We've got an order from the army's bomb disposal squadrons: a tracked robot with an arm and gripper, driven from a safe distance, about 30 a year. Their own workshop will keep them running, so think ordinary tools and parts they can cut or order again. It has to go down 750 mm aisles and through doorways that size, climb ramps and stairs up to 35 degrees, and keep up with a steady walk, 3.5 km/h. The ramp of their van is happy with 300 kg.

The arm should take 20 kg at full reach straight ahead, and that reach has to be at least 2 m beyond the front of the tracks. To the side I want the same 20 kg at 1.2 m from the arm's turning axis, standing on a 10 degree slope. It must work all round without shuffling the tracks, reach through a car window, pick things off the ground, and grip anything up to 130 mm across. It also carries two of their disposal tools, 40 mm round and 1.5 kg each, always ready beside the gripper.

A job lasts three hours, with about one hour of driving. Everything they own charges at 24 V, so stay with that, and let them change flat batteries at the roadside without taking the arm off. It must also work from 120 m away with every radio switched off. One stop button on the machine has to kill all movement and the tools, but leave the operator his picture. Expect rain, mud and a hose afterwards. I'd like to build it for 60,000 euros apiece, without the disposal tools. How you make it and who supplies it is up to you.

# The design

**What has to fit in 750 mm**

Width comes first. A 450 mm hull with 80 mm tracks centred 292 mm from the middle gives 676 mm over the wheel flanges. The hull holds two batteries side by side, low down, where their weight steadies the arm.

The 35° climb settles the running gear. I expect a machine of about 340 kg with its centre of gravity half a metre up and 0.1 m behind the middle. On 35° that point moves back 0.5 × tan 35° = 0.35 m, and with a 925 mm wheelbase the last wheel is only 0.36 m behind it, so a fixed track is about to tip over backwards. Flippers would help, but even 40 mm of flipper outside each track makes 756 mm. Instead, each track's road wheels, on six axles, sit on a beam that slides along the hull on a profile rail, 25 mm ahead and 280 mm astern. A screw actuator of 3 kN rated and 6 kN peak moves each beam; the machine's weight along the slope is 342 × 9.81 × sin 35° / 2 = 0.96 kN a side. The idler sits on a motor-driven tensioner that moves with the beam, so the track keeps its length. A ring spring behind it, preloaded to 2.1 kN, gives 10 mm for stones.

The price is sprocket wrap, which falls from 119° to 55° with the beams astern. Two teeth then carry the peak pull of 2.4 kN, 2,400 / (2 × 22 × 30) = 1.8 MPa where they leave the band, so I ask for hard, fabric-faced teeth.

Each track has a 1.5 kW motor with 30:1 gearing: 133 rpm × 14 cogs × 37 mm is 4.1 km/h. Rated torque of 96 Nm on an 82.5 mm pitch radius pulls 1.16 kN, 2.33 kN in all. The slope asks 1.92 kN and rolling about 0.28 kN. A turn on the spot asks 0.65 × 3,355 × 0.925 / (4 × 0.584) = 0.86 kN a side. The bearing housing reaches into the sprocket, which leaves the track's middle only 24 mm outside the middle of the outer 6206 bearing.

**Reach without a long folded arm**

Two plain links could reach as far, but a straight push through a car window would need both joints moving in step. I take a short lower arm and a telescopic boom, where one drive makes that push. With both level and the boom out, the grip is 667 + 1,700 + 660 = 3,027 mm from the shoulder, or 2.4 m beyond the tracks.

The moment there is about 1.5 kNm: 594 Nm of payload, the rest the estimated weight of head, boom and arm. The lift actuator has a 237 mm lever in that position, so it pushes 6.3 kN. With the arm leaning back at 100° the lever shrinks to 97 mm, and I estimate 7 kN of its 10 kN. The boom's two 10 kN actuators are worst off with the boom square to the arm, on 51 mm: 1,020 Nm, where I estimate that the load asks about 930.

The boom is three square tubes, 50, 40 and 32 mm, with two strokes of 500 mm. They stand on edge in split vee clamps, which centre the outer tube and stop it turning. That puts corners at the top and bottom. The middle tube sees an estimated 750 Nm at the outer guide: 750,000 × 26.6 / 97,000 = 206 MPa before any jolts, so it and the inner tube are chromium-molybdenum steel, while S355 does for the outer one, with 930,000 × 33.3 / 250,000 = 124 MPa at the elbow.

A rope drive would need a brake that never slips. Two bronze nuts on 3 mm pitch screws lock themselves, and our own lathe can cut them. The 14 mm lead screw has a 10.3 mm root and 525 mm free at full stroke, so it buckles at π² × 210,000 × 557 / (0.7 × 525)² = 8.5 kN. If the middle tube jams at peak torque, the screw pushes 6.8 Nm × 2π × 0.34 / 3 mm = 4.8 kN. A 12 mm screw would buckle at 3.6 kN. Drawing the full load in at full reach takes an estimated 3.5 Nm at the screw, mostly acetal friction, of 4.8 Nm rated; that is to be tested.

**Turning all round**

Looms twisted through ±180° in the 150 mm between the battery tops and the turret plate would take 1,200° a metre, and torsion cable bears about 360. A slip ring in the bore of the fixed gear carries power, bus, video and the tools' line instead. A self-locking worm motor walks round that gear at 1,482:1 and gives 200 Nm. At full reach across a 10° slope I estimate 255 Nm. That is within the 300 Nm peak but not the rating, so the operator draws the boom in before slewing there.

**The head**

The head tilts on a worm and bronze wheel, 1,400:1 with the gearmotor, good for 190 Nm. The payload takes 20 × 9.81 × 0.66 = 130 Nm and the head itself about 50, so little is left. The gripper rolls endlessly with 20 Nm, 30 at its peak; 20 kg held 100 mm off its axis asks 20 × 9.81 × 0.1 = 19.6. A 3 kN screw opens two fingers to 150 mm; it puts at least 30 Nm on each, or 0.4 kN at the grip, where 20 kg weighs 0.2. The two disposal tools are clamped 106 mm to either side, so that the open fingers roll clear of them. Stiff stand-off gauges would end 44 mm beyond the fingertips and keep the gripper off the ground, so each gauge is a 5 mm close-wound spring on a short ring, which bends aside.

**Power, cables and the stop**

An hour's driving takes about 0.5 kWh and three hours of electronics 0.3. Two 12 V, 75 Ah lead-acid batteries hold 1.8 kWh, of which I count on 60%. Lithium would save perhaps 25 kg, but for the price aim I drew lead. Each battery lies on a tray, plugs in blind at a welded partition and slides out through the bow, behind ten screws and two knobs. The bay is vented; the electronics behind it are sealed off.

The stop button's three contacts cut the main contactor, the traction controller and the tool controller. Cameras and radio are fed ahead of the contactor. The radio and the video transmitter share their converters with the tether interface and the video switch, which must run on when every radio is off, so each of the two has a switch of its own in the wall of its deck box. A reel at the rear carries 150 m of fibre tether. The coiled cable that hangs below the boom covers the telescope's travel.

**Thirty a year, mended by their own workshop**

At this volume no mould or die pays. The hull is laser-cut and folded 5052 sheet, TIG-welded, then drilled and coated. Turret cheeks and covers are laser-cut plate. The cradle, the boom's clamps, the main pieces of the head and the sealed junction boxes are milled from block, mostly in 6061. Most round parts are turned, and bearings, actuators and motors are bought.

The hull is built first, with electronics, drives, beams and tracks. The turret comes down as one module on its deck plate. Then follow the rear deck, the arm and its actuators, the telescope from its bench, the head, and the batteries last. Two locking pins free the head and the tool carrier, once their cables are unplugged.

**Check**

- 750 mm: met at 676 mm, with the arm and deck cameras facing ahead. A camera turned sideways and down stands out further.
- 300 kg: missed. The pieces add up to about 342 kg, still to be weighed. It must lose 42 kg before it goes on that ramp: lithium batteries save perhaps 25, slewing ring and plates must give the rest. Those 42 kg sit about 0.27 m inside the track's edge on a 10° slope, and load, head and inner tubes weigh about 50 kg, so the reach to the side shrinks by some 42 × 0.27 / 50 = 0.23 m. It has to be worked out again, and if that confirms the loss, the tracks must stand wider, within the 750 mm.
- 3.5 km/h: met, 4.1.
- 35°: pull met for short climbs, with a peak of 4.8 kN against 2.2. The rated 2.33 leaves only 6% on an estimate, so how long the motors bear a climb must be worked out. A ramp asks a grip of tan 35° = 0.70, above the 0.65 I took for the turn, so the cleats' rubber must be chosen for it. Grip and balance on stairs are to be tested.
- 20 kg at full reach ahead: not shown yet. It's within the actuators' ratings by estimate, to be tested with the telescope's friction, but boom pitch has about 10% in hand, head tilt only 5%. Both moments must be worked out from weighed parts, with a stronger drive wherever one exceeds its rating, and so must the balance ahead at 300 kg.
- 2 m beyond the tracks: met, 2.4 m.
- 20 kg to the side on 10°: at 342 kg I estimate 1.4 m against 1.2, to be tested; at 300 kg it may be 1.17, just short. With the beams astern the same limit holds ahead. Further out the arm tips the machine over, so the control board must stop tracks, slew, arm and beams at a safe reach. It carries a tilt sensor for that, but the limits have still to be worked out for every direction and slope.
- All-round work: partly met. The turret turns ±180°, but over the stern the arm must pass above the aerials, which end 1.17 m up, so low work close behind is limited. Aerials and tether mast must be hinged or lowered, at some cost in radio range; how far has to be worked out, and the tether must still stay off the tracks.
- Car window: the boom gives a straight 1 m push; to be tried on a car.
- Off the ground: met on even ground. The gauges' rings end 20 mm behind the open fingertips, which leaves room for their 5 mm springs to lie over. The bare tools end 34 mm behind the closed fingertips but only 12 mm behind the open ones, so picking up from rough ground is to be tried.
- 130 mm grip: the fingers open to 150. Round work of that size is held by the pads' friction, not caged, so its hold is to be tested.
- Two 40 mm tools: carried, in clamps bored to 40 mm. Their recoil is in no sum yet: the squadrons must be asked for it, and clamps, tool bar and tilt worm worked out for it.
- Three hours: about 0.8 of 1.1 kWh usable, to be tested. The arm's work has still to be added to that sum.
- 24 V and roadside battery change: met.
- 120 m without radio: met in the circuit, to be tested. The tether is 150 m long, and the two switches cut the radio and the video transmitter alone.
- Stop button: met in the circuit, to be tested.
- Rain, mud, hose: to be tested. The tilt wheel's mesh is open and needs cleaning and grease after wet work; it must get a guard against mud, which isn't drawn.
- 60,000 euros: not costed, and the operator's console is still to be chosen. Cut plate and home-made boom screws serve it; lithium batteries won't.
- Own workshop: partly met. Plates, turned pieces, screws and bearings can be cut or ordered again, but the track and the arm's actuators are special, so a lasting source of spares must be found.

The largest open point is the arm's actuators. They must close to 476 and 345 mm, only 116 and 95 mm more than their strokes. That calls for special short units, and I have no supplier yet. Ordinary ones would cost the end of both ranges.

None of these changes is in the model that follows yet. The robot can't be released before it has the reach limit, the lower weight with 1.2 m to the side still in reach, a mud guard on the tilt wheel, and aerials and mast that clear the arm.

design.py (build123d, millimetres) builds the pieces and their assembly, and ends with product, the parts list, where each made piece names the folder of its shop programs. Its other words: bodies: what moves as one, the first standing still; joins: how the copies of a body hold; joints: a tree, each at 0 in the pose drawn; stops: copies that meet at the end of a range; loops: pins that close a linkage; couples: gears, screws, belts and cables; rolls: how it runs on the floor; springs: their two ends; cables: drawn only; order: each copy with the way it comes from, and how far; show: about six seconds of the product at work; along: threaded on before the wire is fixed; yearly: how many are made in a year; spec: the ratings, loads, sizes and flows of such a product; drives: what moves each axis; tools: tool points with their payload. Part 1 of 7:

FILE: design.py
"""Tracked bomb disposal robot: sliding wheel beams, turret, lower arm, telescopic boom and tool head.

The robot faces -y and +x is its left. Pieces of the running gear are drawn in side view (X astern, Y up);
pieces of arm, boom and head have X along the link, Y up from it and Z to the robot's right.
"""
import math
from collections import defaultdict
from contextlib import contextmanager
from functools import cache, partial, wraps

from build123d import *


def grid(dx, dy, at=(0, 0)):
    return [(at[0] + i * dx / 2, at[1] + j * dy / 2) for i in (-1, 1) for j in (-1, 1)]


def polar(r, angle, at=(0, 0)):
    return at[0] + r * math.cos(math.radians(angle)), at[1] + r * math.sin(math.radians(angle))


def bolt_circle(d, count, start=0, at=(0, 0)):
    return [polar(d / 2, start + 360 * k / count, at) for k in range(count)]


# ---------------------------------------------------------------- sizes
CENTRE = [(0, 0)]
LEAD_IN, END_PLAY, RUN_FIT, PRESS_FIT, BEARING_FIT, SEAT_FIT = 0.5, 0.1, 0.04, 0.04, 0.01, 0.02  # bearings sit on k6 and in N7
PITCH = {3: 0.5, 4: 0.7, 5: 0.8, 6: 1, 6.35: 1.27, 8: 1.25, 10: 1.5, 12: 1.5, 20: 1.5, 30: 1.5}
CLEAR = {3: 3.4, 4: 4.5, 5: 5.5, 6: 6.6, 6.35: 7, 8: 9, 10: 11}
CAP_D, CAP_T = 30, 5  # end cap of axles and pins
PIVOT_D, EYE_D, EYE_W, DOWEL_D, SMALL_DOWEL_D = 25, 16, 28, 8, 6
ENTRY, PLUG_D, PLUG_L, PLUG_BORE = 20, 26, 42, 14  # M20 x 1.5 cable entries
PLUG_INSERT = 4
KEY_W, KEY_H, KEY_L, KEY_SUNK, KEY_OVER = 8, 7, 40, 4, 3.3  # DIN 6885 key

# Hull
HULL_X, SIDE_T, BELLY_T, SLOPE = 225, 10, 6, 60
FLOOR_Z, TUB_Z, FLOOR_FRONT, FLOOR_REAR = 100, 367, -200, 545
SLOPE_RUN = (TUB_Z - FLOOR_Z) / math.tan(math.radians(SLOPE))
INSIDE_X, INSIDE_Z = HULL_X - SIDE_T, FLOOR_Z + BELLY_T
DECK_X, DECK_FRONT, DECK_SEAM, DECK_REAR, DECK_T = 230, -366, 284, 711, 10
RIM_T, CORD_D, GROOVE_W, GROOVE_DEPTH, GROOVE_OUT, HATCH_R = 15, 3, 4, 2.3, 4.5, 15  # the cord is squeezed 23%
GASKET_T, GASKET_FITTED, GROMMET_FIT, GROMMET_HOLE = 1, 0.8, 0.5, 22
COVER_Z = TUB_Z + RIM_T
DECK_Z = COVER_Z + DECK_T
TURRET_HATCH, REAR_HATCH, BATTERY_HATCH = (-190, 190, -322, 232), (-190, 190, 306, 668), (-182, 182, 36, 280)  # the last up the bow
DOOR_T, DOOR_LAP, DOOR_SEAM, SEAM_DEPTH, CLINCH_HOLE = 6, 26, (38, 278), 1, 6.4
DOOR_SCREWS = [(x, y) for x in (-198, -66, 66, 198) for y in (22, 294)] + [(x, 158) for x in (-198, 198)]
FRONT_SCREWS = [(x, y) for x in (-203, 203) for y in (-335, -265, -140, -60, 20, 130, 205, 272)] + [(x, -335) for x in (-120, -40, 40, 120)]
REAR_SCREWS = [(x, y) for x in (-203, 203) for y in (293, 410)] + [(x, 293) for x in (-100, 0, 100)]
FRAME_SCREWS = [(x, y) for x in (-203, 203) for y in (442, 681)] + [(x, 681) for x in (-70, 70)]
PARTITION_Y, PARTITION_T, LOOM_HOLE, SIDE_LOOM_HOLES = TURRET_HATCH[3], 5, (20, 336), [(-196, 241), (196, 241)]
VENT, VENT_D = (190, 340), 40
DATA_PLATE, DATA_PLATE_AT = (110, 60, 1), 245
PORT, PORT_D, PORT_COVER_D, PORT_PCD = (346, 257), 96, 136, 118
SIDE_PLUG, SIDE_GLAND = (80, 241), (80, 208)
GRABS, GRAB_SCREWS = [(-82, 262), (82, 262)], [(x, y) for x in (-50, 0, 50) for y in (14, -26)]
LUG_X, LUG_T, LUG_FOOT, LUG_EYE, LUG_SCREWS, HANDLE_D = 204, 12, 295, (50, 78), (-4, 15), 22

# Supply and electronics
BATTERY, BATTERY_X, BATTERY_Y, BATTERY_Z, BATTERY_PLAY, POST_AT = (350, 167, 174), 93.5, 35, 142, 2, (140, 55)
BATTERY_FRONT, BATTERY_REAR = BATTERY_Y - BATTERY[0] / 2, BATTERY_Y + BATTERY[0] / 2
BATTERY_TOP, BULKHEAD_Y, POST_H, LEAD_H, LEAD_D = BATTERY_Z + BATTERY[2], (BATTERY_FRONT, 34), 6, 12, 11  # the leads are 35 mm2
RUNNER_W, RUNNER_FRONT, CUSHION_T, CUSHION_PLAY, KEEPER_SCREWS = 80, -208, 6, 0.5, [(0, 212), (0, 248)]
TRAY_W, TRAY_T, TRAY_LIP, HAND_SLOT, TRAY_PLAY = 150, 2, (50, 44), (100, 26), 5  # the battery lies against the tray's rear wall; its length varies by 2 each way
BUFFER_Z, BUFFER_D, BUFFER_H, KEEPER_GAP, DOCK_GAP = 230, 40, 28, 25, 3  # the keeper's buffers are squeezed by 1 to 5, and press each pack on its stop with 100 to 500 N
TRAY_Z, TRAY_REAR, PARTITION_REAR = BATTERY_Z - TRAY_T, BATTERY_REAR + TRAY_T, PARTITION_Y + PARTITION_T
DOCK, DOCK_T, POLE_PITCH, DOCK_WINDOW, DOCK_SCREWS, SOCKET_SCREWS = (42, 300), 16, 26, (46, 26), grid(46, 18, (0, -4)), grid(60, 36)
RACK_X, RACK_Y, RACK_T, MOUNT_H, MOUNT_Z = 185, (244, 530), 5, 20, INSIDE_Z + 2
RACK_Z = MOUNT_Z + MOUNT_H + RACK_T
RACK_MOUNTS = grid(340, 190, (0, 420))
CONTROLLER_AT, CONTROLLER_SCREWS = (-90, 425), grid(100, 186)
CONTACTOR_AT, TOOL_CONTROLLER_AT, SWITCHGEAR_SCREWS = (-40, 275), (-135, 275), [(-38, 0), (38, 0)]
BOARD_T, STANDOFF_H = 1.6, 6
BOARD, BOARD_HOLES, DRIVE_BOARDS_AT, CONTROL_BOARD_AT = (100, 70), grid(90, 60), [(80, 300), (80, 385)], (80, 470)
STOP_AT, ISOLATOR_AT, CHARGE_AT, ISOLATOR_SCREWS = (-60, 400), (20, 395), (100, 400), [(-27, 0), (27, 0)]
FUSE_BLOCK_AT, FUSE_WINDOW, FUSE_BLOCK_SCREWS, ARMING_AT = (0, 335), (72, 40), grid(88, 36), (-95, 335)
ISOLATOR_DEPTH, ISOLATOR_TAPS, STUD_FUSE_L = 35, [(-8, 12), (8, -12)], 36  # a tap on its battery side, and one on its load side
DECK_PLUGS, DECK_GLANDS, BREATHER_AT = [(-135, 642), (135, 642)], [(-100, 642), (100, 642)], (0, 642)
GAP_PAD, GAP_PAD_AT = (82, 14, 7), (0, 20.5)

# Running gear
TRACK_X, TRACK_W, BAND_T, TOOTH, CLEAT, TRACK_TEETH = 292, 80, 8, (26, 8, 14), (22, 16, 14), 76  # root, tip, height
TRACK_PHASE = -12  # the first tooth, from the middle of the sprocket's wrap
LANE = (15, 31)  # a smooth lane for the wheels on each side, between the drive teeth and a row of edge ribs
EDGE_RIB = (22, 14, 14)  # root, tip, height: the ribs guide the wheels, and pass outside the sprocket's pins
WHEEL_PITCH, WHEEL_COUNT, FLANGE_D, FLANGE_T, TREAD_D, AXLE_D, AXLE_FIT = 185, 6, 120, 5, 100, 17, 0.02
WHEEL_Z, TREAD, WAIST_D = CLEAT[2] + BAND_T + TREAD_D / 2, (LANE[0] + 1, LANE[1] - 1), TREAD_D - 2 * TOOTH[2] - 4
WHEELS = [((k - (WHEEL_COUNT - 1) / 2) * WHEEL_PITCH, WHEEL_Z) for k in range(WHEEL_COUNT)]
FLANGE_AT = TRACK_W / 2 + 1
WHEEL_BEARING, DRIVE_BEARING, SCREW_BEARING, TILT_BEARING, ROLL_BEARING = (17, 40, 17.5), (30, 62, 16), (12, 32, 10), (20, 42, 12), (40, 52, 7)
WORM_WHEEL_BEARING = (20, 47, 20.6)  # the tilt pin's bearing beside the worm wheel
WHEEL_SEAT, CIRCLIP_T, CIRCLIP_GROOVE = 22, 1.75, (42.5, 1.85)  # DIN 472 groove for a 40 mm bore
WHEEL_LIP = WHEEL_SEAT + WHEEL_BEARING[2]
BEAM_T, BEAM_TOP, BEAM_NOSE, ROD_PIN = 30, 130, 28, (-440, 155)
BEAM_X = TRACK_X - BEAM_T / 2
RAIL_Z, RAIL_L, RAIL_SCREWS = 105, 790, [-360 + 120 * k for k in range(7)]  # size 25 profile rail
CARRIAGE_Y, CARRIAGE_H, CARRIAGE_SCREWS = (-60, 320), 40, grid(35, 35)
PAD_T, PAD_SCREWS, PAD_DOWELS = BEAM_X - CARRIAGE_H - HULL_X, grid(64, 22, (0, 56)), [(-16, 56), (16, 56)]
GUARD_T, GUARD_REACH, ROOF_LAP, ROOF_INSET, ROOF_SCREWS = 1.5, 38, 13, 5, (-360, -120, 120, 360)
APRON_Z, APRON_SCREWS = (45, 58, 77), [(y, 51) for y, _ in WHEELS[1:-1]]
ANCHOR_PIN, ANCHOR_BOSS, ANCHOR_TIE, ANCHOR_T = (400, 178), (455, 232), (494, 164), 50
ANCHOR_SCREWS, ANCHOR_GAP, STRAP_PLATE_T = [(432, 156), (466, 156), (450, 188)], 34, 6
CLEVIS_W, BEAM_TRAVEL = 50, (-25, 280)
SPROCKET, SPROCKET_D, SPROCKET_EYE, RING_T, BAR_D, BAR_PCD, BAR_SCREW, BARS = (565, 290), 176, 108, 5, 8, 120, 4, 14  # the rings reach in to pins in the cogs' roots
COG_D, COG_W, COG_T, GULLET_PCD, DISH_D = 157, 12, 28, 132, 100  # a cog has 1.8 of play on each flank, and the gullets end 7 under the track's teeth
HUB_D, HUB_FROM, HUB_TO, SEAL_LAND, SPROCKET_WEB = 50, 51, 97, 11, (-4, 8)
BAR_HOLES = bolt_circle(BAR_PCD, BARS)
HUB_FLANGE_D, HUB_FLANGE_T, HUB_SCREWS = 96, 8, bolt_circle(74, BARS // 2)
HOUSING_D, HOUSING_SCREWS, OUTPUT_D = 76, bolt_circle(94, 4, 45), 25
DRIVE_CIRCLIP_T, DRIVE_GROOVE, MOTOR_SPIGOT_L = 2, (65, 2.15), 6  # DIN 472 groove for a 62 mm bore; the spigot ends 1.75 short of it
IDLER, TENSION_ANGLE, TENSION_TRAVEL, TENSION_OFFSET = (-370, 362), -50, (-38, 35), 30  # the beam's travel asks for -33 to 30
TENSION_PLATE_T, TENSION_PLATE_SCREWS = 10, [(-300, 345), (-272, 290), (-185, 212)]
TENSION_MOTOR_AT, TENSION_FOOT, TENSION_FOOT_T = 140, grid(40, 78, (30, 0)), 9
HEAD_L, NUT_D, NUT_L, LINK_T, LINK_SCREWS = 83, 25, 2, 8, [(74, 4), (50, 60)]
SPRING_L, RECOIL, SPRING_PLAY = 77, 10, 0.9  # it gives at 2.1 kN, above the rated pull; 3.3 at the peak pull astern; at its stop, 7.8 kN, it frees 16.5 of track
SPRING_BORE, SPRING_GUIDE = 20.8, (20, 8)  # the nut's spigot in the spring
TENSION_SCREW, NUT_PLATE, STRIPPER_D, STRIPPERS = (10, 2), (42, 29, 6), 6, grid(30, 18)  # Tr10 x 2; the nut's flange, and its four shoulder screws
STEADY_STUD, GUIDE_STUDS, STUD_D, STUD_FLANGE_T, SLIDE_PLAY = (141, -31), [(95, 97), (195, 97)], 16, 2, 0.4

# Turret
TURRET_Y, TURRET_D, TURRET_T, SKIRT_T, SKIRT_GAP, SKIRT_SCREWS = 75, 390, 15, 3, 3, range(15, 360, 30)
TURRET_PLATE_D = TURRET_D - 2 * SKIRT_T - 0.6  # sealant fills the play round the plate
RISER_T, SLEW_BORE, SLEW_SPLIT, SLEW_D, SLEW_H, SLEW_STEP = 18, 276, 326, 372, 46, 10
PLATE_Z = DECK_Z + RISER_T + SLEW_H + SLEW_STEP
TURRET_Z = PLATE_Z + TURRET_T
GEAR_PCD = 74
INNER_BOLTS, OUTER_BOLTS, GEAR_BOLTS = bolt_circle(300, 12, 15), bolt_circle(350, 12), bolt_circle(GEAR_PCD, 6)
INNER_DOWELS, OUTER_DOWELS, GEAR_DOWELS, SLEW_PILOT = bolt_circle(300, 2), bolt_circle(350, 2, 45), bolt_circle(GEAR_PCD, 2, 90), 50  # they set the centres of the mesh
MODULE, GEAR_TEETH, PINION_TEETH, GEAR_W, GEAR_H, BACKLASH, LOOM_BORE = 2.5, 63, 17, 25, 64, 0.2, 44
TURRET_LOOMS = [(13, (6, 4)), (5, (2, -9)), (6, (-8, -1)), (5, (-6, 13))]  # power, bus, video and tools: diameter and place in the bore
SLIP_CASE, SLIP_FLANGE, SLIP_ROTOR, SLIP_SCREWS = (56, 90), (84, 3), (38, 8), bolt_circle(72, 4, 45)  # the turret's slip ring: diameters, and lengths from the gear's top
SLIP_DRUM = (42, -82, -8)  # the rotor inside its case: diameter, from and to
SLIP_PIN, SLIP_FORK, SLIP_PLAY = (0, -32), (16, 39, 4), 0.2  # the pin that turns its rotor; the fork's width, reach and thickness
GEAR_BORE, DECK_BORE, GEAR_RELIEF, GEAR_TOP = SLIP_CASE[0] + SLIP_PLAY, SLIP_CASE[0] + 2, 5, DECK_Z + GEAR_H  # the gear's foot is relieved to the deck's bore
PINION_AT, PINION_BORE, PINION_KEY, GEAR_HUB_D = (MODULE * (GEAR_TEETH + PINION_TEETH) / 2, 0), 18, (6, 2.8), 92
SLEW_BOX_H, SLEW_MOTOR_Y, SLEW_SCREWS = 62, 52, [(-22, -22), (-22, 50), (30, -32), (30, 58)]
CHEEK_X, CHEEK_T, CHEEK_R, CHEEK_SCREWS, CHEEK_DOWELS, CHEEK_TIES = 42, 20, 75, (-135, -70, 0, 96), (-152, -20), [(-45, 602), (45, 602)]
SHOULDER_Z, LIFT_PIN = 730, (-145, 525)
BUSH_D, BUSH_FLANGE, BUSH_FLANGE_T, SHIM_T, CHEEK_HOLE = 31, 40, 3.4, 0.5, 32
CHEEK_BOX, LINE_REEL, LINE_REEL_W, LINE_REEL_SCREWS = (0, 620), (10, 757), 115, bolt_circle(76, 4)[:3]
SHIELD_T, SHIELD_TOP, SHIELD_FOOT, SHIELD_LIP = 3, 80, -76, 54
SHIELD = [(-62, -90), (48, -90), (48, -66), (70, -30, 8), (70, 30, 8), (40, 70), (40, 90), (-88, 90), (-88, 66), (-94, 38, 4), (-76, 28, 4), (-76, -24, 8), (-62, -66)]
TERMINALS, LINE_GUIDE = [(92, -38), (92, -12)], (98, -76)  # on the shield's top: out from the cheek, and ahead
SENSOR_SCREWS, TURRET_LAMP, CHEEK_SEAM, CHEEK_STUDS = [(-24, 0), (24, 0)], (112, -112), 576, grid(34, 30, (0, 617))

# Lower arm
ARM_ANGLE, ARM_W, ARM_T, ARM_ROOT, ARM_NECK = 78.5, 76, 6, 62, (560, 0, 43)
ELBOW, CROSS_PIN, ARM_CROWN = (667, 144), (602, -72), (660, 20, 25)
ARM_GAP, WEB_FROM, WEB_L, CROWN_AT, CROWN_ANGLE, CROWN_L = ARM_W - 2 * ARM_T, 30, 510, (644, -42), 76, 145
RAM_X, SPACER_D, SPACER_L, BOSS_D = 100, 34, 17.9, 45
CROSS_D, JOURNAL_D, JOURNAL_R, CROSS_BOSS_D, SLEEVE_D = 32, 20, 2, 48, 40  # 225 MPa in the shaft with 10 kN on each journal
LONG_BOX, LONG_BOX_AT, JUNCTION_BOX, ARM_BOX_AT = (260, 84, 23), {-1: (220, 0), 1: (425, 0)}, (130, 100, 49), (226, 0)
BOX_INSET, BOX_WALL, BOX_PLUGS = 7, 4, [(-19, 17), (19, 17)]
COVER_GLANDS, GLAND_THREAD, BOX_LOOM = [(-12, 10), (12, 10)], 12, 95
BOX_GLANDS, COVER_PORTS = [(x, 17) for x in (-38, -18, 2)], [(x, -20) for x in (-55, -30, -5)]

# Actuators: gearbox from, gearbox to, motor to, tube to, rod length
SIDE_RAM, LIFT_RAM, BOOM_RAM = (36, 156, 245, 500, 515), (26, 100, 195, 448, 440), (24, 84, 185, 324, 312)
RAM_TUBE_D, RAM_ROD_D, RAM_MOTOR_D, RAM_BOX_W = 48, 28, 66, 72

# Boom
BOOM_ANGLE, BOOM_RISE, BOOM_L, STAGE_STROKE = -13, 92, 700, 500
CRADLE_W, CRADLE_TOP, CRADLE_EYE, CRADLE_PIN, CLAMP_AT, LEVER_ANGLES = 56, 22, 27, (-375, -36), (-55, -260, 251), (80, 80, 140)
CLAMP_L, CLAMP_R, CLAMP_EAR, CLAMP_EAR_T, CLAMP_BOLT, CLAMP_SLIT, SADDLE_SCREWS = 40, 45, 54, 18, 45, 2, (-16, 16)
OUTER, MIDDLE, INNER = (50, 4, 5, -370, 415), (40, 3, 4, -350, 457), (32, 3.5, 4.5, -303, 492)  # side, wall, corner, from, to
GLAND_L, GLAND_WALL, NUT_FLANGE, NUT_SPIGOT, SCREW_LEAD = 20, 6, 15, 20, 3
NUT_SCREWS = {MIDDLE: (4, 9), INNER: (3, 9.5)}  # thread and offset: they pass beside the nuts' bores
LINER_L, WIPER_T, SLIDE_L = 14, 3, 12
LEAD_SCREW_D, HOLLOW_SCREW_D, HOLLOW_BORE = 14, 22, 15
SCREW_END, SCREW_COLLAR, COLLAR_PIN_D, STOP_D, STOP_PIN_D, FIRST_THREAD = STAGE_STROKE + 70, (18, 8), 4, 24, 3, 22
KEY_NECK_L, KEY_SPIGOT, NECK_RELIEF, PULLEY_FLAT, PULLEY_THREAD = 26, (18, 8), 12, 5, (10, 11)  # diameters and lengths
THRUST_SEAT, THRUST_D, THRUST_COLLAR_T, THRUST_RING, SLIDING_KEY = 13, 28, 5, (30, 8), (3, 5.3)  # the ring's thread and length; the keys' width and inner radius
SLIDE_FIT, BOND_GAP = 0.15, 0.15  # a side; liners and slides are milled to suit each lot of tube, and epoxy takes up its tolerance at the fixed ends
TAIL_T, TAIL_D, TAIL_SCREWS = 8, 92, bolt_circle(74, 4, 45)
TAIL_AT = OUTER[3] - TAIL_T
CASE_R, CASE_L, CASE_FLOOR, CASE_WALL, BELT_SPAN, CASE_DROOP, LID_T = 52, 62, 25, 8, 108.3, 10, 4  # the span of a 400 mm belt
CASE_SCREWS = [polar(48, a) for a in (90, 180, 270)] + [polar(48, a, (BELT_SPAN, 0)) for a in (-90, 0, 90)]
MOTOR_SCREWS, BIG_PULLEY_D, SMALL_PULLEY_D, BELT_AT, BELT_W = bolt_circle(72, 4), 75, 37, 33, 15  # 5MGT, 48 and 24 teeth: 235 N on 10 teeth
BELT_TAKE_UP, MOTOR_NOSE_D, MOTOR_SLOT_W = 2, 46, 7  # the motor slides so far each way, to tension the belt
BRACKET_T, BOOM_BOXES, PITCH_SENSOR, BRACKET_SCREWS = 6, [(380, -22), (385, 92)], (362, 95), [(-10, -26), (10, -26)]
SENSOR_HOLE, SENSOR_SEAL_D = 12, 62
COLLAR_D, COLLAR_T, PLUG_DEPTH, SPIGOT_SCREW = 48, 8, 50, 8
SOCKET_D, SOCKET_L, SOCKET_WALL, LOCK_D = 40, 50, 28, 8.1  # 40 H8 tool socket with an 8 mm locking pin

# Head
HEAD_ANGLE, BLOCK_REAR, BLOCK_FRONT, BLOCK_H, BLOCK_LEFT, BLOCK_RIGHT, TONGUE = 1, -200, -49, 36, -28, 52, 20
WORM_AT, WORM_L, WORM_SHAFT, THRUST_T, WHEEL_MODULE, WHEEL_TEETH, WHEEL_SCREWS = (-65, 32), 38, 12, 4, 3.5, 28, bolt_circle(54, 4, 45)
TILT_SHOULDERS = (BLOCK_LEFT + 3 + TILT_BEARING[2], TONGUE - WORM_WHEEL_BEARING[2])  # between the tilt pin's bearings; each takes the wheel's thrust one way
WORM_COVER, WORM_COVER_T, WORM_COVER_SCREWS = (-100, -50), 2, grid(38, 60, (-75, 0))
WORM_SLOT, WORM_JOURNAL = WORM_L / 2 + THRUST_T + END_PLAY, 10  # the lower journal passes the flat in the worm's bore
TILT_SCREWS, HEAD_BOX, HEAD_PLATE_SCREWS = [(-65, -14), (-101, 2), (-125, -14)], (-125, 35), [(-135, -12), (-100, -12)]
YOKE_R, YOKE_T, YOKE_LEFT, YOKE_RIGHT, YOKE_L, YOKE_TOP, YOKE_LOCK = 40, 12, -29, 43, 120, 46, 103
YOKE_THROAT, YOKE_STEPS, WORM_FLOOR, TILT_FOOT_H, TOOL_SOCKET_L, BARREL_END = 64, (80, 86), 11, 70, 38, 330
CAN_AXIS, CAN_D, CAN_SPAN, GEAR_HEAD_AT, GEAR_LOBES, PIVOT_CAP = (-20, 38), 72, (44, 138), 28, [(0, -2, 36), (20, 38, 26)], (72, 10)  # the lobes are circles, from the worm's axis
DISC_AT, DISC_D, DISC_T, DISC_SCREWS, DISC_WINDOW = 140, 128, 16, grid(22, 32, (-41, -2)), (-12, 46, -36, 30)
CAMERA_Y, CAMERA_Z, TRUNNION, FORK_T, FORK_FOOT = 96, -12, 7, 3, (-62, 0)
SPOT_AT, DRIVER_AT, SPOT_SCREWS, LAMP_SIDES = (24, 47), (-22, 47), [(-8, 0), (8, 0)], (-28, 8)
CAMERA, CAMERA_SCREWS, HOOD_SCREWS, HOOD_T = (124, 72, 84), [(-52, 0), (52, 0)], [(-35, 0), (35, 0)], 2  # 1/4-20 camera threads
SIDE_SCREWS = [(0, CAMERA[2] / 2), (0, 14)]
HOOD_TOP, HOOD_FOOT, HOOD_WAIST = (-52, 60), (4, 72), 22  # along the camera
TOOL_AT, TOOL_T, TOOL_BOTTOM, BARREL, BARREL_D, BARREL_BOLT, BARREL_CAP_T = 300, 45, -52, (106, -6), 40, 34, 28
TOOL_WINDOW, WASHER_T = (40, 54, 11), 2
RAIL_T, SIGHT_AT, SIGHT_SCREWS, TOOL_RAIL_SCREWS, CONNECTOR_AT = 6, 385, [(-120, 0), (90, 0)], (-38, 38), (190, 52)
ILLUMINATOR_AT, ILLUMINATOR_D, ILLUMINATOR_L, ILLUMINATOR_H, ILLUMINATOR_SCREWS = 442, 42, 186, 24, grid(70, 56)
TOOL_PAD_T, TOOL_BOSS_L, MOTOR_BAY_D, BAY_WALL = 25, 40, 44, 5  # behind the tool block: a pad that houses the roll motor's tail, and the bar's socket
TOOL_REAR = -TOOL_PAD_T - TOOL_BOSS_L
GRIP_RISE, ROLL_D, ROLL_L, ROLL_CAP_T = 30, 66, 179, 5
ROLL_WEB, ROLL_SEAT, SLIP_RING_SIZE, JAW_DRIVE = (61, 66), 104, (20, 42, 28), (32, 90)  # bore, outside and length; diameter and length
ROLL_SCREWS, ROLL_CAP_SCREWS, ROLL_MOTOR_SCREWS, ROLL_COVER_SCREWS = [polar(27, a) for a in (-5, 55, 125, 185)], bolt_circle(59, 4, 45), bolt_circle(32, 4, 45), (55, 98)
COVER_SPAN, COVER_H, ROLL_SEAM = (16, 152), 17, (163, 165)
ROLL_LEADS, LEAD_WAY, ROLL_HEX, TOOL_HOLE, TOOL_HOLE_AT = (16, 84), (0, 26), 10, 14, (0, GRIP_RISE + 10)
SPINDLE_FROM, PALM_AT, PALM_BASE, PALM_W, PALM_SCREWS = 70, 195, 10, 40, grid(14, 39)
SPINDLE_STEP, JAW_SCREWS, JAW_ROD_D = SPINDLE_FROM + SLIP_RING_SIZE[2], grid(14, 21), 14
FINGER_PIVOT, FINGER_W, FINGER_LEVER, FINGER_PIN, JAW_PIN, JAW_PIN_AT, JAW_STROKE = (46, 20), 22, 3, 8, 6, 37, 18
JAW_BLOCK, FORK = (10, 7.8), (12, 28)  # a sliding block's side and thickness, 30 MPa at the peak force; its slot, from the finger's pivot
VEE_X, VEE_FLANKS, VEE_PAD, FINGER_PAD_T, GRIP_AT = 80, (-43, -167), (3, 20), 4, 120  # the two vees face each other squarely on a 60 mm pipe
VEE = (VEE_X, -FINGER_PIVOT[1] - polar(FINGER_PAD_T, VEE_FLANKS[0] - 90, polar(VEE_PAD[1], VEE_FLANKS[0]))[1])  # shut, the front pads' tips meet
SNAP_RING_T, SNAP_GROOVE = 1.5, (38.8, 1.6)

# Rear deck
FRAME_T, POD_AT, PEDESTAL, POD, POD_LID_T = 10, (220, 542), (100, 78, 6, 116), (152, 122, 8, 114), 3  # width, height, wall, length
FRAME_Z = DECK_Z + FRAME_T
PEDESTAL_FEET, POD_FEET, PAN_SCREWS = grid(32, 50, (-18, 0)), grid(40, 92, (-12, 0)), grid(40, 40)
POD_LID_SCREWS = [(x, y) for x in (-40, 40) for y in (-57, 57)] + [(-72, 0), (72, 0)]
POD_PLUG, POD_GLAND, POD_SWITCH, POD_HOLE, CONVERTER_SCREWS, MODULE_SCREWS = (18, 0), (-22, -10), (-26, 14), 11, grid(44, 88), grid(90, 56)
PAN_H, TILT_H, PLATFORM_H, PAN_RANGE, TILT_RANGE = 30, 68, 134, (-175, 175), (-65, 75)
POST_XY, POST, MAST_XY, MAST, TAIL_LAMP = (205, 742), (36, 25, 310), (0, 734), (20, 30, 485), (258, 762)
HOOK_X, HOOK_D, HOOK_DROP = 40, 14, 72
BUMPER_Y, BUMPER_D, BUMPER_WALL, MAST_SPOT, MAST_LAMP_D = 777, 25, 4, 448, 66
FIBRE_BEND, THROAT_D, THROAT_AT, BELL_D, BELL_NECK_D, BELL_LEAN = 30, 14, 7, 82, 24, 18  # the bell leans aft, in line with the tether from the reel
BELL_AT, BELL_SCREWS, MAST_SCREWS = (0, -32), [(-17.5, 0), (17.5, 0)], [(0, -5), (0, 8)]
REEL_AXLE_D, REEL_BUSH_D, REEL_FLAT, DRAG_T, DRAG_FITTED = 16, 18, 6, 3, 2.5
FIBRE_BORE, FIBRE_JOINT_SCREWS, CRANK_R = 8, [(-14, 0), (14, 0)], 45
FIBRE_SLOT, FIBRE_SLOT_W, FIBRE_POCKET, COUPLER = (44, 74), 6, (12, 14), (10, 60)  # along the axle; the pocket's width and floor; side and length
COUPLER_FOOT, COUPLER_SCREWS = (1.5, 76), [(0, -34), (0, 34)]  # thickness and length
REEL, REEL_D, REEL_W, REEL_CORE_D, REEL_FLANGE_T, REEL_SCREWS, REEL_STAND_X, REEL_FEET = (540, 505), 164, 170, 60, 3, bolt_circle(44, 4, 45), 95, (-25, 25)
REEL_END = REEL_STAND_X + LUG_T
WOUND_D, WOUND_TURNS = 148, 28
CAGE_T, CAGE_Y, CAGE_FOOT, CAGE_H, CAGE_ROOF, CAGE_SCREWS = 2, 455, 24, 189, 95, [(-75, 440), (0, 440), (75, 440)]
CAGE_WINDOW, CAGE_BAR_X, CAGE_BAR_W, CAGE_ARCH = (36, 166), 42, 9, (72, 66, 60)  # the windows' foot and head; an arch's centre and diameter

ADD, CUT = Mode.ADD, Mode.SUBTRACT
AL, SHEET_AL, STEEL, STAINLESS, SHAFT_STEEL, BRONZE, ACETAL = "aluminium 6061-T6", "aluminium 5052-H32", "structural steel S355", "stainless steel 303", "alloy steel 42CrMo4", "phosphor bronze", "acetal (POM)"
BLACK, OLIVE, ANODISED, ZINC, BRIGHT, RUBBER, GREY = "black paint", "#2c3220 paint", "#202126 anodised", "zinc steel", "stainless steel", "black rubber", "light grey paint"


# ---------------------------------------------------------------- places, sketches and features
WAYS = {"+X": (1, 0, 0), "-X": (-1, 0, 0), "+Y": (0, 1, 0), "-Y": (0, -1, 0), "+Z": (0, 0, 1), "-Z": (0, 0, -1)}
PIECES, MAKERS, HOLES = {}, {}, []


def frame(origin=(0, 0, 0), z="+Z", x=None):
    return Location(Plane(origin, WAYS[x or ("+Y" if z[1] == "X" else "+X")], WAYS[z]))


def spots(way, level, points=CENTRE):
    """Places on the face at that level which looks that way; points give the other two coordinates."""
    k = "XYZ".index(way[1])
    return [frame((*p[:k], level, *p[k:]), way) for p in points]


def shifted(points, by, angle=0):
    return [(*polar(y, angle + 90, polar(x, angle, by)), *rest) for x, y, *rest in points]


def bearing_of(a, b):
    return math.degrees(math.atan2(b[1] - a[1], b[0] - a[0]))


def rect(x0, x1, y0, y1, r=0):
    return outline([(x0, y0, r), (x1, y0, r), (x1, y1, r), (x0, y1, r)])


def oblong(w, h, r=0, at=(0, 0)):
    return rect(at[0] - w / 2, at[0] + w / 2, at[1] - h / 2, at[1] + h / 2, r)


def discs(d, points=CENTRE):
    with BuildSketch(mode=Mode.PRIVATE) as sketch:
        with Locations(*points):
            Circle(d / 2)
    return sketch.sketch


def hexagon(flats):
    return outline(bolt_circle(flats / math.cos(math.pi / 6), 6))


def flatted(d, flat):
    """A shaft's section with one flat, that far from its axis."""
    y = math.sqrt(d * d / 4 - flat * flat)
    return closed([[(flat, y), (-d / 2, 0), (flat, -y)]])


def closed(corners):
    """A face through corners, each one point or the three points of an arc."""
    with BuildSketch(mode=Mode.PRIVATE) as sketch:
        edges = [Edge.make_three_point_arc(*c) for c in corners if len(c) == 3]
        edges += [Edge.make_line(a[-1], b[0]) for a, b in zip(corners, corners[1:] + corners[:1]) if math.dist(a[-1], b[0]) > 1e-6]
        make_face(edges)
    return sketch.sketch


def outline(points):
    """A polygon; a third number rounds that corner."""
    corners = []
    for before, p, after in zip(points[-1:] + points[:-1], points, points[1:] + points[:1]):
        if len(p) == 2 or not p[2]:
            corners.append([p[:2]])
            continue
        a = bearing_of(p, before)
        half = ((bearing_of(p, after) - a + 180) % 360 - 180) / 2
        leg, deep = p[2] / math.tan(math.radians(abs(half))), p[2] / math.sin(math.radians(abs(half))) - p[2]
        corners.append([polar(leg, a, p), polar(deep, a + half, p), polar(leg, a + 2 * half, p)])
    return closed(corners)


def wrap_angles(circles):
    """Where a band round circles (x, y, r), given anticlockwise, meets and leaves each."""
    leave = [bearing_of(a, b) - math.degrees(math.acos((a[2] - b[2]) / math.dist(a[:2], b[:2]))) for a, b in zip(circles, circles[1:] + circles[:1])]
    return [(a, a + (b - a) % 360) for a, b in zip(leave[-1:] + leave[:-1], leave)]


def wrapped(circles):
    return closed([[polar(c[2], t, c) for t in (a, (a + b) / 2, b)] for c, (a, b) in zip(circles, wrap_angles(circles))])


def bent(line, t, r):
    """The section of a strip t thick along a middle line, bent to the inside radius r."""
    ways = [bearing_of(a, b) for a, b in zip(line, line[1:])]
    sides = {1: [], -1: []}
    for p, a, b in zip(line, ways[:1] + ways, ways + ways[-1:]):
        turn = (b - a + 180) % 360 - 180
        for hand, points in sides.items():
            corner = polar(hand * t / 2 / math.cos(math.radians(turn / 2)), a + turn / 2 + 90, p)
            points.append((*corner, 0 if abs(turn) < 1e-6 else r if turn * hand > 0 else r + t))
    return outline(sides[-1] + sides[1][::-1])


def gear_outline(module, teeth):
    """Involute teeth of 20 degrees, the first on +X."""
    pitch = module * teeth / 2
    base, root, tip = pitch * math.cos(math.radians(20)), pitch - 1.25 * module, pitch + module
    involute = lambda r: math.degrees(math.tan(a := math.acos(min(base / r, 1))) - a)
    half = lambda r: 90 / teeth - math.degrees(BACKLASH / 2 / pitch) + involute(pitch) - involute(r)
    radii = [max(base, root), (max(base, root) + tip) / 2, tip]
    corners = []
    for k in range(teeth):
        a = 360 * k / teeth
        flanks = [[polar(r, a - half(r)) for r in radii], [polar(r, a + half(r)) for r in radii[::-1]]]
        corners += [[polar(root, a - half(root))], *flanks, [polar(root, a + half(root))]] if root < base else flanks
    return closed(corners)


def pad(sketch, start, end, mode=ADD, on=Location()):
    """Extrudes a sketch between two levels of a frame."""
    extrude(on * Pos(0, 0, start) * sketch, end - start, Plane(on).z_dir, mode=mode)


def turned(profile, places=(Location(),), mode=ADD):
    """Revolves (radius, z) corners about the z of each place; a third number chamfers that corner."""
    points = []
    for before, p, after in zip(profile[-1:] + profile[:-1], profile, profile[1:] + profile[:1]):
        points += [polar(p[2], bearing_of(p, q), p) for q in (before, after)] if len(p) == 3 else [p]
    solid = revolve(Plane.XZ * outline(points), Axis.Z, mode=Mode.PRIVATE)
    with Locations(*places):
        add(solid, mode=mode)


def sleeve(d, bore, start, end, edge=LEAD_IN):
    inside = [(bore / 2, end, edge), (bore / 2, start, edge)] if bore else [(0, end), (0, start)]
    turned([(d / 2, start, edge), (d / 2, end, edge), *inside])


def noted(kind, places, d, depth, **more):
    HOLES.extend(dict(kind=kind, at=tuple(p.position), way=tuple(-Plane(p).z_dir), d=d, depth=depth, **more) for p in places)


def drill(places, d, depth, blind=False):
    """A plain hole; a blind one ends in the drill's point."""
    turned([(0, 0), (d / 2, 0), (d / 2, -depth), (0, -depth - 0.3 * d * blind)], places, CUT)
    noted("drill", places, d, depth, blind=blind)


def tap(places, d, depth, blind=False):
    """A thread at its major diameter; a blind one is drilled three pitches deeper."""
    core, deep = (d - PITCH[d]) / 2, depth + 3 * PITCH[d]
    end = [(core, -depth), (core, -deep), (0, -deep - 0.6 * core)] if blind else [(0, -depth)]
    turned([(0, 0), (d / 2, 0), (d / 2, -depth), *end], places, CUT)
    noted("tap", places, d, depth, blind=blind)


def countersink(places, screw, depth):
    """For ISO 10642 heads."""
    r, head = CLEAR[screw] / 2, 1.12 * screw
    turned([(0, 0), (head, 0), (r, r - head), (r, -depth), (0, -depth)], places, CUT)
    noted("drill", places, 2 * r, depth, mouth=2 * head)


def seat(places, d, depth, blind=False):
    """A reamed or bored hole with its lead-in."""
    turned([(0, 0), (d / 2 + LEAD_IN, 0), (d / 2, -LEAD_IN), (d / 2, -depth), (0, -depth)], places, CUT)
    noted("seat", places, d, depth, mouth=d + 2 * LEAD_IN, blind=blind)


def ream(places, d, depth):
    """A cross hole for a dowel, through round work."""
    turned([(0, 0), (d / 2, 0), (d / 2, -depth), (0, -depth)], places, CUT)
    noted("seat", places, d, depth, blind=False)


def stud(d, length, place=Location()):
    """The male thread of a bought part, pointing down from its place."""
    pad(discs(d), -length, 0, on=place)
    noted("stud", [place], d, length)


def chased(male, d, pitch, start, end):
    """A thread about Z, cut on the lathe, by which two made pieces screw together."""
    noted("stud" if male else "tap", [Pos(0, 0, end)], d, end - start, pitch=pitch)


def listed(**entry):
    """Enters a piece in the parts list, and hands its hole table on with its solid."""
    def enter(make):
        folder = make.__name__.removeprefix("make_")
        name = folder.replace("_", " ").capitalize()

        @cache
        @wraps(make)
        def build():
            HOLES.clear()
            part = make()
            part.holes, part.label = list(HOLES), name
            threads = [{"male": h["kind"] == "stud", "d": h["d"], "pitch": h.get("pitch") or PITCH[h["d"]], "from": h["at"], "to": tuple(Vector(h["at"]) + Vector(h["way"]) * h["depth"])} for h in HOLES if h["kind"] in ("tap", "stud")]
            if threads and ("bought" in entry or any("pitch" in h for h in HOLES)):
                PIECES[name]["threads"] = threads
            return part

        PIECES[name], MAKERS[name] = dict(entry) if "bought" in entry else {"folder": folder, **entry}, build
        return build
    return enter


def made(material, finish):
    return listed(material=material, finish=finish)


def bought(name, grams, finish=BLACK, material="aluminium"):
    return listed(bought=name, grams=grams, finish=finish, material=material)


ALONG_X, ALONG_Y = frame(z="+X"), frame(z="-Y")  # sketches in (y, z) and (x, z); the second counts its levels toward -y


# ---------------------------------------------------------------- hull
def belly_line():
    knee, rise = BELLY_T / 2 * math.tan(math.radians(SLOPE / 2)), FLOOR_Z + BELLY_T / 2
    flank = (TUB_Z - rise - BELLY_T / 2 * math.cos(math.radians(SLOPE))) / math.sin(math.radians(SLOPE))
    front, rear = (FLOOR_FRONT + knee, rise), (FLOOR_REAR - knee, rise)
    return [polar(flank, 180 - SLOPE, front), front, rear, polar(flank, SLOPE, rear)]


BELLY_BEND = 1.5 * BELLY_T
BOW = Pos(FLOOR_FRONT, FLOOR_Z) * Rot(0, 0, 90 - SLOPE) * frame(z="-X", x="+Z")
STERN = Pos(FLOOR_REAR, FLOOR_Z) * Rot(0, 0, SLOPE - 90) * frame(z="+X", x="-Z")
PAD_HOLES, PAD_PINS = ([p for y in CARRIAGE_Y for p in shifted(points, (y, RAIL_Z))] for points in (PAD_SCREWS, PAD_DOWELS))


@made(SHEET_AL, OLIVE)  # 5052 plate
def make_hull_belly():
    with BuildPart() as p:
        pad(bent(belly_line(), BELLY_T, BELLY_BEND), -INSIDE_X, INSIDE_X)
        pad(hatch(BATTERY_HATCH), -BELLY_T, 0, CUT, BOW)
        drill([BOW * s for s in spots("+Z", 0, DOOR_SCREWS)], CLINCH_HOLE, BELLY_T)
    return p.part

@made(SHEET_AL, OLIVE)
def make_hull_side():
    knee, face = BELLY_BEND + BELLY_T, partial(spots, "+Z", SIDE_T)
    with BuildPart() as p:
        pad(outline([(FLOOR_FRONT - SLOPE_RUN, TUB_Z), (FLOOR_FRONT, FLOOR_Z, knee), (FLOOR_REAR, FLOOR_Z, knee), (FLOOR_REAR + SLOPE_RUN, TUB_Z)]), 0, SIDE_T)
        pad(discs(HOUSING_D + 0.4, [SPROCKET]) + discs(PORT_D, [PORT]) + discs(VENT_D, [VENT]), 0, SIDE_T, CUT)
        drill(face(shifted(HOUSING_SCREWS, SPROCKET)), CLEAR[8], SIDE_T)
        tap(face(bolt_circle(PORT_PCD, 4, 45, PORT)), 5, SIDE_T)
        tap(face(on_tensioner(GUIDE_STUDS)), 6, SIDE_T)
        tap(face(PAD_HOLES + TENSION_PLATE_SCREWS), 8, SIDE_T)
        seat(face(PAD_PINS), SMALL_DOWEL_D, SIDE_T)
        tap(face(ANCHOR_SCREWS + [ANCHOR_TIE]), 10, SIDE_T)
        tap(face([SIDE_PLUG]), ENTRY, SIDE_T)
        tap(face([SIDE_GLAND]), GLAND_THREAD, SIDE_T)
    return p.part


@made(SHEET_AL, "aluminium")
def make_data_plate():
    with BuildPart() as p:
        pad(oblong(*DATA_PLATE[:2], 3), 0, DATA_PLATE[2])
    return p.part


@bought("splashproof battery box vent for a 40 mm hole, 10 cm2, with flame screen", 18, OLIVE, "plastic")
def make_battery_vent():
    r = VENT_D / 2 - 0.2
    with BuildPart() as p:
        turned([(r - 1, -SIDE_T), (r, -SIDE_T), (r, 0), (24, 0), (24, 3, 1), (r - 1, 3)])
        for y in (-10, 0, 10):
            pad(oblong(2 * r - 1, 1, at=(0, y)), 0, 3)
    return p.part


def battery_windows(out, bottom, r):
    """Both batteries' sections, with a notch for terminals, fuse and plug, that far outside them."""
    beside = BATTERY[1] / 2 + out
    left, right = [rect(x - beside, x + beside, bottom, BATTERY_TOP + out, r) + oblong(62 + 2 * out, 50 + 2 * out, 4, (x + DOCK[0], BATTERY_TOP)) for x in (BATTERY_X, -BATTERY_X)]
    return left + right


@made("rubber EPDM", RUBBER)
def make_battery_cushion():  # its edges stand clear of the batteries and take their jolts
    with BuildPart() as p:
        pad(battery_windows(8, BATTERY_Z, 3) + rect(-5, 5, BATTERY_Z, BATTERY_Z + BATTERY[2] + 8) - battery_windows(CUSHION_PLAY, INSIDE_Z, 3), 0, CUSHION_T)
        drill(spots("+Z", CUSHION_T, KEEPER_SCREWS), 8, CUSHION_T)
    return p.part


@made(SHEET_AL, OLIVE)
def make_bulkhead():
    """The batteries slide through its windows, which hold them down and apart."""
    mitre = 12
    with BuildPart() as p:
        half = [(INSIDE_X - mitre, INSIDE_Z), (INSIDE_X, INSIDE_Z + mitre), (INSIDE_X, TUB_Z - mitre), (INSIDE_X - mitre, TUB_Z)]
        pad(outline(half + [(-x, z) for x, z in half[::-1]]), 0, BELLY_T)
        pad(battery_windows(BATTERY_PLAY, TRAY_Z - BELLY_T, 4), 0, BELLY_T, CUT)
        tap(spots("+Z", BELLY_T, KEEPER_SCREWS), 6, BELLY_T)
    return p.part


DOCKS, BUFFERS = ([(s * BATTERY_X + x, z) for s in (-1, 1)] for x, z in (DOCK, (0, BUFFER_Z)))


@made(SHEET_AL, OLIVE)
def make_partition():
    """Welded all round: it shuts the vented battery bay off from the switchgear. Its Z points ahead."""
    rear = partial(spots, "-Z", 0)
    with BuildPart() as p:
        pad(rect(-INSIDE_X, INSIDE_X, INSIDE_Z, TUB_Z) - discs(LOOM_BORE, [LOOM_HOLE]) - [oblong(*DOCK_WINDOW, 3, at) for at in DOCKS], 0, PARTITION_T)
        drill(rear(SIDE_LOOM_HOLES), GROMMET_HOLE, PARTITION_T)
        tap(rear([q for at in DOCKS for q in shifted(SOCKET_SCREWS, at)]), 4, PARTITION_T)
        tap(rear(BUFFERS), 5, PARTITION_T)
    return p.part


def hatch(sides, out=0, r=None):
    """An opening's outline, or one that far outside it."""
    x0, x1, y0, y1 = sides
    return rect(x0 - out, x1 + out, y0 - out, y1 + out, r or HATCH_R + out)


def cord_groove(sides):
    return hatch(sides, GROOVE_OUT + GROOVE_W / 2) - hatch(sides, GROOVE_OUT - GROOVE_W / 2)


def seal_cord(sides):
    """Lies in its groove below Z = 0, drawn before it is squeezed."""
    with BuildPart() as p:
        loop = Pos(0, 0, CORD_D / 2 - GROOVE_DEPTH) * hatch(sides, GROOVE_OUT).wire()
        sweep(Plane(loop @ 0, z_dir=loop % 0) * discs(CORD_D), loop)
    return p.part


def gasket(sketch, screws, screw):
    with BuildPart() as p:
        pad(sketch, 0, GASKET_T)
        drill(spots("+Z", GASKET_T, screws), CLEAR[screw], GASKET_T)
    return p.part


@made(SHEET_AL, OLIVE)
def make_deck_frame():
    with BuildPart() as p:
        pad(rect(-DECK_X, DECK_X, DECK_FRONT, DECK_REAR, 10), 0, RIM_T)
        for sides in (TURRET_HATCH, REAR_HATCH):
            pad(hatch(sides), 0, RIM_T, CUT)
            pad(cord_groove(sides), RIM_T - GROOVE_DEPTH, RIM_T, CUT)
        tap(spots("+Z", RIM_T, FRONT_SCREWS + REAR_SCREWS + FRAME_SCREWS), 6, 9.5, blind=True)
    return p.part


@bought("EPDM seal cord 3 mm, spliced to a loop of 1870", 16, RUBBER, "rubber EPDM")
def make_turret_deck_seal():
    return seal_cord(TURRET_HATCH)


@bought("EPDM seal cord 3 mm, spliced to a loop of 1485", 13, RUBBER, "rubber EPDM")
def make_rear_cover_seal():
    return seal_cord(REAR_HATCH)


@bought("EPDM seal cord 3 mm, spliced to a loop of 1220", 10, RUBBER, "rubber EPDM")
def make_bow_cover_seal():
    return seal_cord(BATTERY_HATCH)


@bought("closed-end self-clinching nut M5, stainless", 2, BRIGHT, "stainless steel")
def make_blind_nut():
    r = (CLINCH_HOLE + PRESS_FIT) / 2
    with BuildPart() as p:
        turned([(0, -1), (r, -1), (r, 0), (4.3, 0), (4.3, 2), (3.3, 2), (3.3, 10, 1), (0, 10)])
        tap(spots("-Z", -1), 5, 9)
    return p.part


@made(AL, OLIVE)
def make_bow_cover():
    """Comes off by its two handles, and the batteries slide out."""
    with BuildPart() as p:
        pad(hatch(BATTERY_HATCH, DOOR_LAP, 8), 0, DOOR_T)
        pad(cord_groove(BATTERY_HATCH), 0, GROOVE_DEPTH, CUT)
        pad(wrapped([(0, y, GROOVE_W / 2) for y in DOOR_SEAM]), DOOR_T - SEAM_DEPTH, DOOR_T, CUT)
        countersink(spots("+Z", DOOR_T, DOOR_SCREWS), 5, DOOR_T)
        tap(spots("+Z", DOOR_T, [q for at in GRABS for q in shifted(GRAB_SCREWS, at)]), 5, DOOR_T)
    return p.part


def lug_holes(end):
    return [(s * (LUG_X + LUG_T / 2), TURRET_Y + end * (LUG_FOOT - y)) for s in (-1, 1) for y in LUG_SCREWS]


@made(AL, OLIVE)
def make_turret_deck():
    face, centre = partial(spots, "+Z", DECK_T), (0, TURRET_Y)
    with BuildPart() as p:
        pad(rect(-DECK_X, DECK_X, DECK_FRONT, DECK_SEAM - 0.5, 10), 0, DECK_T)
        pad(discs(DECK_BORE, [centre]), 0, DECK_T, CUT)
        countersink(face(FRONT_SCREWS), 6, DECK_T)
        drill(face(shifted(INNER_BOLTS, centre)), CLEAR[10], DECK_T)
        drill(face(shifted(GEAR_BOLTS, centre)), CLEAR[8], DECK_T)
        seat(spots("-Z", 0, shifted(INNER_DOWELS + GEAR_DOWELS, centre)), DOWEL_D, DECK_T)
        countersink(spots("-Z", 0, lug_holes(-1)), 6, DECK_T)
    return p.part


def pod_points(points):
    """Points round a camera pod's middle, for both pods; the right one is the left one turned round."""
    return shifted(points, POD_AT) + shifted(points, (-POD_AT[0], POD_AT[1]), 180)


@made(AL, OLIVE)
def make_rear_cover():
    face = partial(spots, "+Z", DECK_T)
    with BuildPart() as p:
        pad(rect(-DECK_X, DECK_X, DECK_SEAM + 0.5, DECK_REAR, 10), 0, DECK_T)
        pad(discs(40, [ISOLATOR_AT]) + oblong(*FUSE_WINDOW, 4, FUSE_BLOCK_AT), 0, DECK_T, CUT)
        drill(face(REAR_SCREWS + FRAME_SCREWS), CLEAR[6], DECK_T)
        tap(face([STOP_AT, ARMING_AT, CHARGE_AT, BREATHER_AT] + DECK_PLUGS), ENTRY, DECK_T)
        tap(face(DECK_GLANDS), GLAND_THREAD, DECK_T)
        tap(face(shifted(ISOLATOR_SCREWS, ISOLATOR_AT)), 5, DECK_T)
        tap(face(shifted(FUSE_BLOCK_SCREWS, FUSE_BLOCK_AT)), 4, DECK_T)
        countersink(spots("-Z", 0, lug_holes(1)), 6, DECK_T)
    return p.part


@made(AL, ANODISED)
def make_port_cover():
    rim, spigot = PORT_COVER_D / 2, PORT_D / 2 - 0.3
    with BuildPart() as p:
        turned([(0, -2), (spigot, -2, LEAD_IN), (spigot, 0), (rim, 0), (rim, 10, 2), (rim - 18, 10, 1), (rim - 18, 5), (0, 5)])
        drill(spots("+Z", 10, bolt_circle(PORT_PCD, 4, 45)), CLEAR[5], 10)
    return p.part


@made("rubber EPDM", RUBBER)
def make_port_seal():
    return gasket(discs(PORT_PCD + 12) - discs(PORT_PCD - 14), bolt_circle(PORT_PCD, 4, 45), 5)


@made(AL, BLACK)
def make_handle_lug():
    with BuildPart() as p:
        pad(outline([(-24, 0), (24, 0), (LUG_EYE[0] + 12, LUG_EYE[1] - 6), (LUG_EYE[0] - 11, LUG_EYE[1] + 8)]) + discs(28, [LUG_EYE]), 0, LUG_T)
        drill(spots("+Z", LUG_T, [LUG_EYE]), CLEAR[8], LUG_T)
        tap(spots("-Y", 0, [(x, LUG_T / 2) for x in LUG_SCREWS]), 6, 12, blind=True)
    return p.part


def tie_bar(section, length, screw):
    with BuildPart() as p:
        pad(section, 0, length)
        tap(spots("+Z", length) + spots("-Z", 0), screw, 2 * screw + 2, blind=True)
    return p.part


@made(AL, BLACK)
def make_handle_bar():
    return tie_bar(discs(HANDLE_D), 2 * LUG_X, 8)


@bought("sprung chest handle 140 mm, stainless", 260, BRIGHT, "stainless steel")
def make_chest_handle():
    with BuildPart() as p:
        pad(rect(-70, 70, -36, 24, 6), 0, 2)
        bail = Pos(0, 0, 5) * rect(-68, 68, -84, -4, 18).wire()
        sweep(Plane(bail @ 0, z_dir=bail % 0) * discs(9), bail)
        pad(discs(14, [(-4, 7.5)]), -45, 45, on=ALONG_X)
        drill(spots("+Z", 2, GRAB_SCREWS), CLEAR[5], 2)
    return p.part


@bought("keyed circular plug and bulkhead socket M20 x 1.5, 4 x 30 A with 8 signal ways or 19 x 8 A, for one cable, IP67", 40, "#55583f paint")
def make_cable_plug():
    r = PLUG_D / 2
    with BuildPart() as p:
        turned([(0, 0), (r, 0), (r, 4), (r - 3, 4), (r - 3, 8), (r, 8, 1), (r, 22, 1), (r - 2, 22), (r - 2, 32), (r - 4, PLUG_L), (0, PLUG_L)])
        stud(ENTRY, 6)
        pad(discs(PLUG_BORE), -6, PLUG_L, CUT)
        pad(discs(PLUG_BORE), 0, PLUG_INSERT)  # carries the contacts
    return p.part


@bought("membrane breather plug M20 x 1.5, IP68", 10, "black plastic", "plastic")
def make_breather():  # evens out the pressure in the sealed rear bay
    with BuildPart() as p:
        pad(hexagon(24), 0, 4)
        sleeve(22, 0, 4, 9, 1)
        stud(ENTRY, DECK_T)
    return p.part


def bung(d, lip, depth, holes=(), fit=GROMMET_FIT):
    r = (d + fit) / 2
    with BuildPart() as p:
        turned([(0, -depth), (r, -depth, 1), (r, 0), (lip / 2, 0), (lip / 2, 2, 1), (0, 2)])
        for bore, at in holes:
            pad(discs(bore, [at]), -depth, 2, CUT)
    return p.part


@bought("split four-cable grommet for a 44 mm hole, EPDM", 28, RUBBER, "rubber EPDM")
def make_turret_grommet():
    return bung(LOOM_BORE, 52, TURRET_T, TURRET_LOOMS)


@bought("open cable grommet for a 22 mm hole, EPDM", 2, RUBBER, "rubber EPDM")
def make_open_grommet():
    return bung(GROMMET_HOLE, 28, ARM_T, [(18, (0, 0))])


@bought("split four-cable grommet for a 22 mm hole, EPDM", 4, RUBBER, "rubber EPDM")
def make_arm_grommet():
    return bung(GROMMET_HOLE, 28, ARM_T, [(d, (x, y)) for x in (-4, 4) for d, y in ((5, -3), (4, 3))])


@bought("split three-cable grommet for a 32 mm hole, EPDM", 18, RUBBER, "rubber EPDM")
def make_cheek_grommet():
    return bung(CHEEK_HOLE, 38, CHEEK_T, [(d, (x, -y)) for d, (x, y) in TURRET_LOOMS[:3]])


@bought("blanking grommet for an 11 mm hole, EPDM", 1, RUBBER, "rubber EPDM")
def make_blanking_grommet():
    return bung(POD_HOLE, 15, POD[2] - 1)


@bought("split cable grommet for an 11 mm hole, EPDM", 2, RUBBER, "rubber EPDM")
def make_deck_grommet():
    return bung(POD_HOLE, 15, POD[2] + PEDESTAL[2], [(3, (0, 0))])


@bought("split cable grommet for a 14 mm hole, EPDM", 1, RUBBER, "rubber EPDM")
def make_wrist_grommet():
    return bung(TOOL_HOLE, 18, BAY_WALL, [(6, (0, 0))])


# ---------------------------------------------------------------- supply and electronics
@bought("sealed lead-acid battery 12 V 75 Ah, 350 x 167 x 174, M6 terminals", 23500, "dark grey plastic", "lead")
def make_battery():
    posts = [(s * POST_AT[0], POST_AT[1]) for s in (-1, 1)]
    with BuildPart() as p:
        pad(oblong(*BATTERY[:2], 8), 0, BATTERY[2])
        chamfer(p.edges().group_by(Axis.Z)[-1] + p.edges().group_by(Axis.Z)[0], 4)
        pad(discs(18, posts), BATTERY[2], BATTERY[2] + POST_H)
        tap(spots("+Z", BATTERY[2] + POST_H, posts), 6, 12)
    return p.part


def battery_terminal(length):
    """Stands on a post, which its boot covers; the lead leaves along +Y."""
    with BuildPart() as p:
        pad(rect(-13, 13, -13, length, 5), -POST_H, 15)
        pad(discs(18.4), -POST_H, 0, CUT)
        stud(6, 10)
    return p.part


@bought("slow battery terminal fuse 200 A 58 V, with M6 bolt, lug and insulating boot", 90, "red plastic", "plastic")
def make_main_fuse():
    return battery_terminal(55)


@bought("battery cable lug 35 mm2, with M6 bolt and insulating boot", 35, "black plastic", "copper")
def make_battery_lug():
    return battery_terminal(20)


POLES = [(s * POLE_PITCH / 2, 0) for s in (-1, 1)]


@bought("blind-mate battery connector 250 A, two shrouded sockets", 120, "dark grey plastic", "plastic")
def make_battery_plug():
    with BuildPart() as p:
        pad(rect(-28, 28, -19, BATTERY_TOP + 21 - DOCK[1], 3), -DOCK_T, 0)
        pad(discs(8.1, POLES), -DOCK_T, -2, CUT)
        tap(spots("+Z", 0, DOCK_SCREWS), 3, 8)
    return p.part


@bought("blind-mate bulkhead connector 250 A, two floating pins, sealed flange", 140, "dark grey plastic", "plastic")
def make_battery_socket():
    nose = PARTITION_REAR - TRAY_REAR - DOCK_T - DOCK_GAP
    with BuildPart() as p:
        pad(oblong(70, 46, 4), -5, 0)
        pad(oblong(DOCK_WINDOW[0] - 1, DOCK_WINDOW[1] - 1, 3), -22, nose)
        turned([(0, nose), (4, nose), (4, nose + 14, 2), (0, nose + 14)], spots("+Z", 0, POLES))
        drill(spots("+Z", 0, SOCKET_SCREWS), CLEAR[4], 5)
    return p.part


@bought("rubber buffer 40 x 28 with M8 stud, 40 Shore A, 100 N/mm", 60, RUBBER, "rubber NR")
def make_battery_buffer():
    with BuildPart() as p:
        sleeve(BUFFER_D, 0, 0, BUFFER_H)
        stud(8, BELLY_T)
    return p.part


@made(ACETAL, "black plastic")
def make_battery_stop():
    """The tray lands on it, so the plug goes in equally far with any battery."""
    top = PARTITION_Y - TRAY_REAR
    with BuildPart() as p:
        sleeve(25, 0, 0, top)
        countersink(spots("+Z", top), 5, top)
    return p.part


def tray_line():
    end, floor = BATTERY[0] / 2 + TRAY_T / 2, -TRAY_T / 2
    front = -end - TRAY_PLAY
    return [(front - TRAY_LIP[0], TRAY_LIP[1]), (front, TRAY_LIP[1]), (front, floor), (end, floor), (end, BATTERY[2] - 4)]
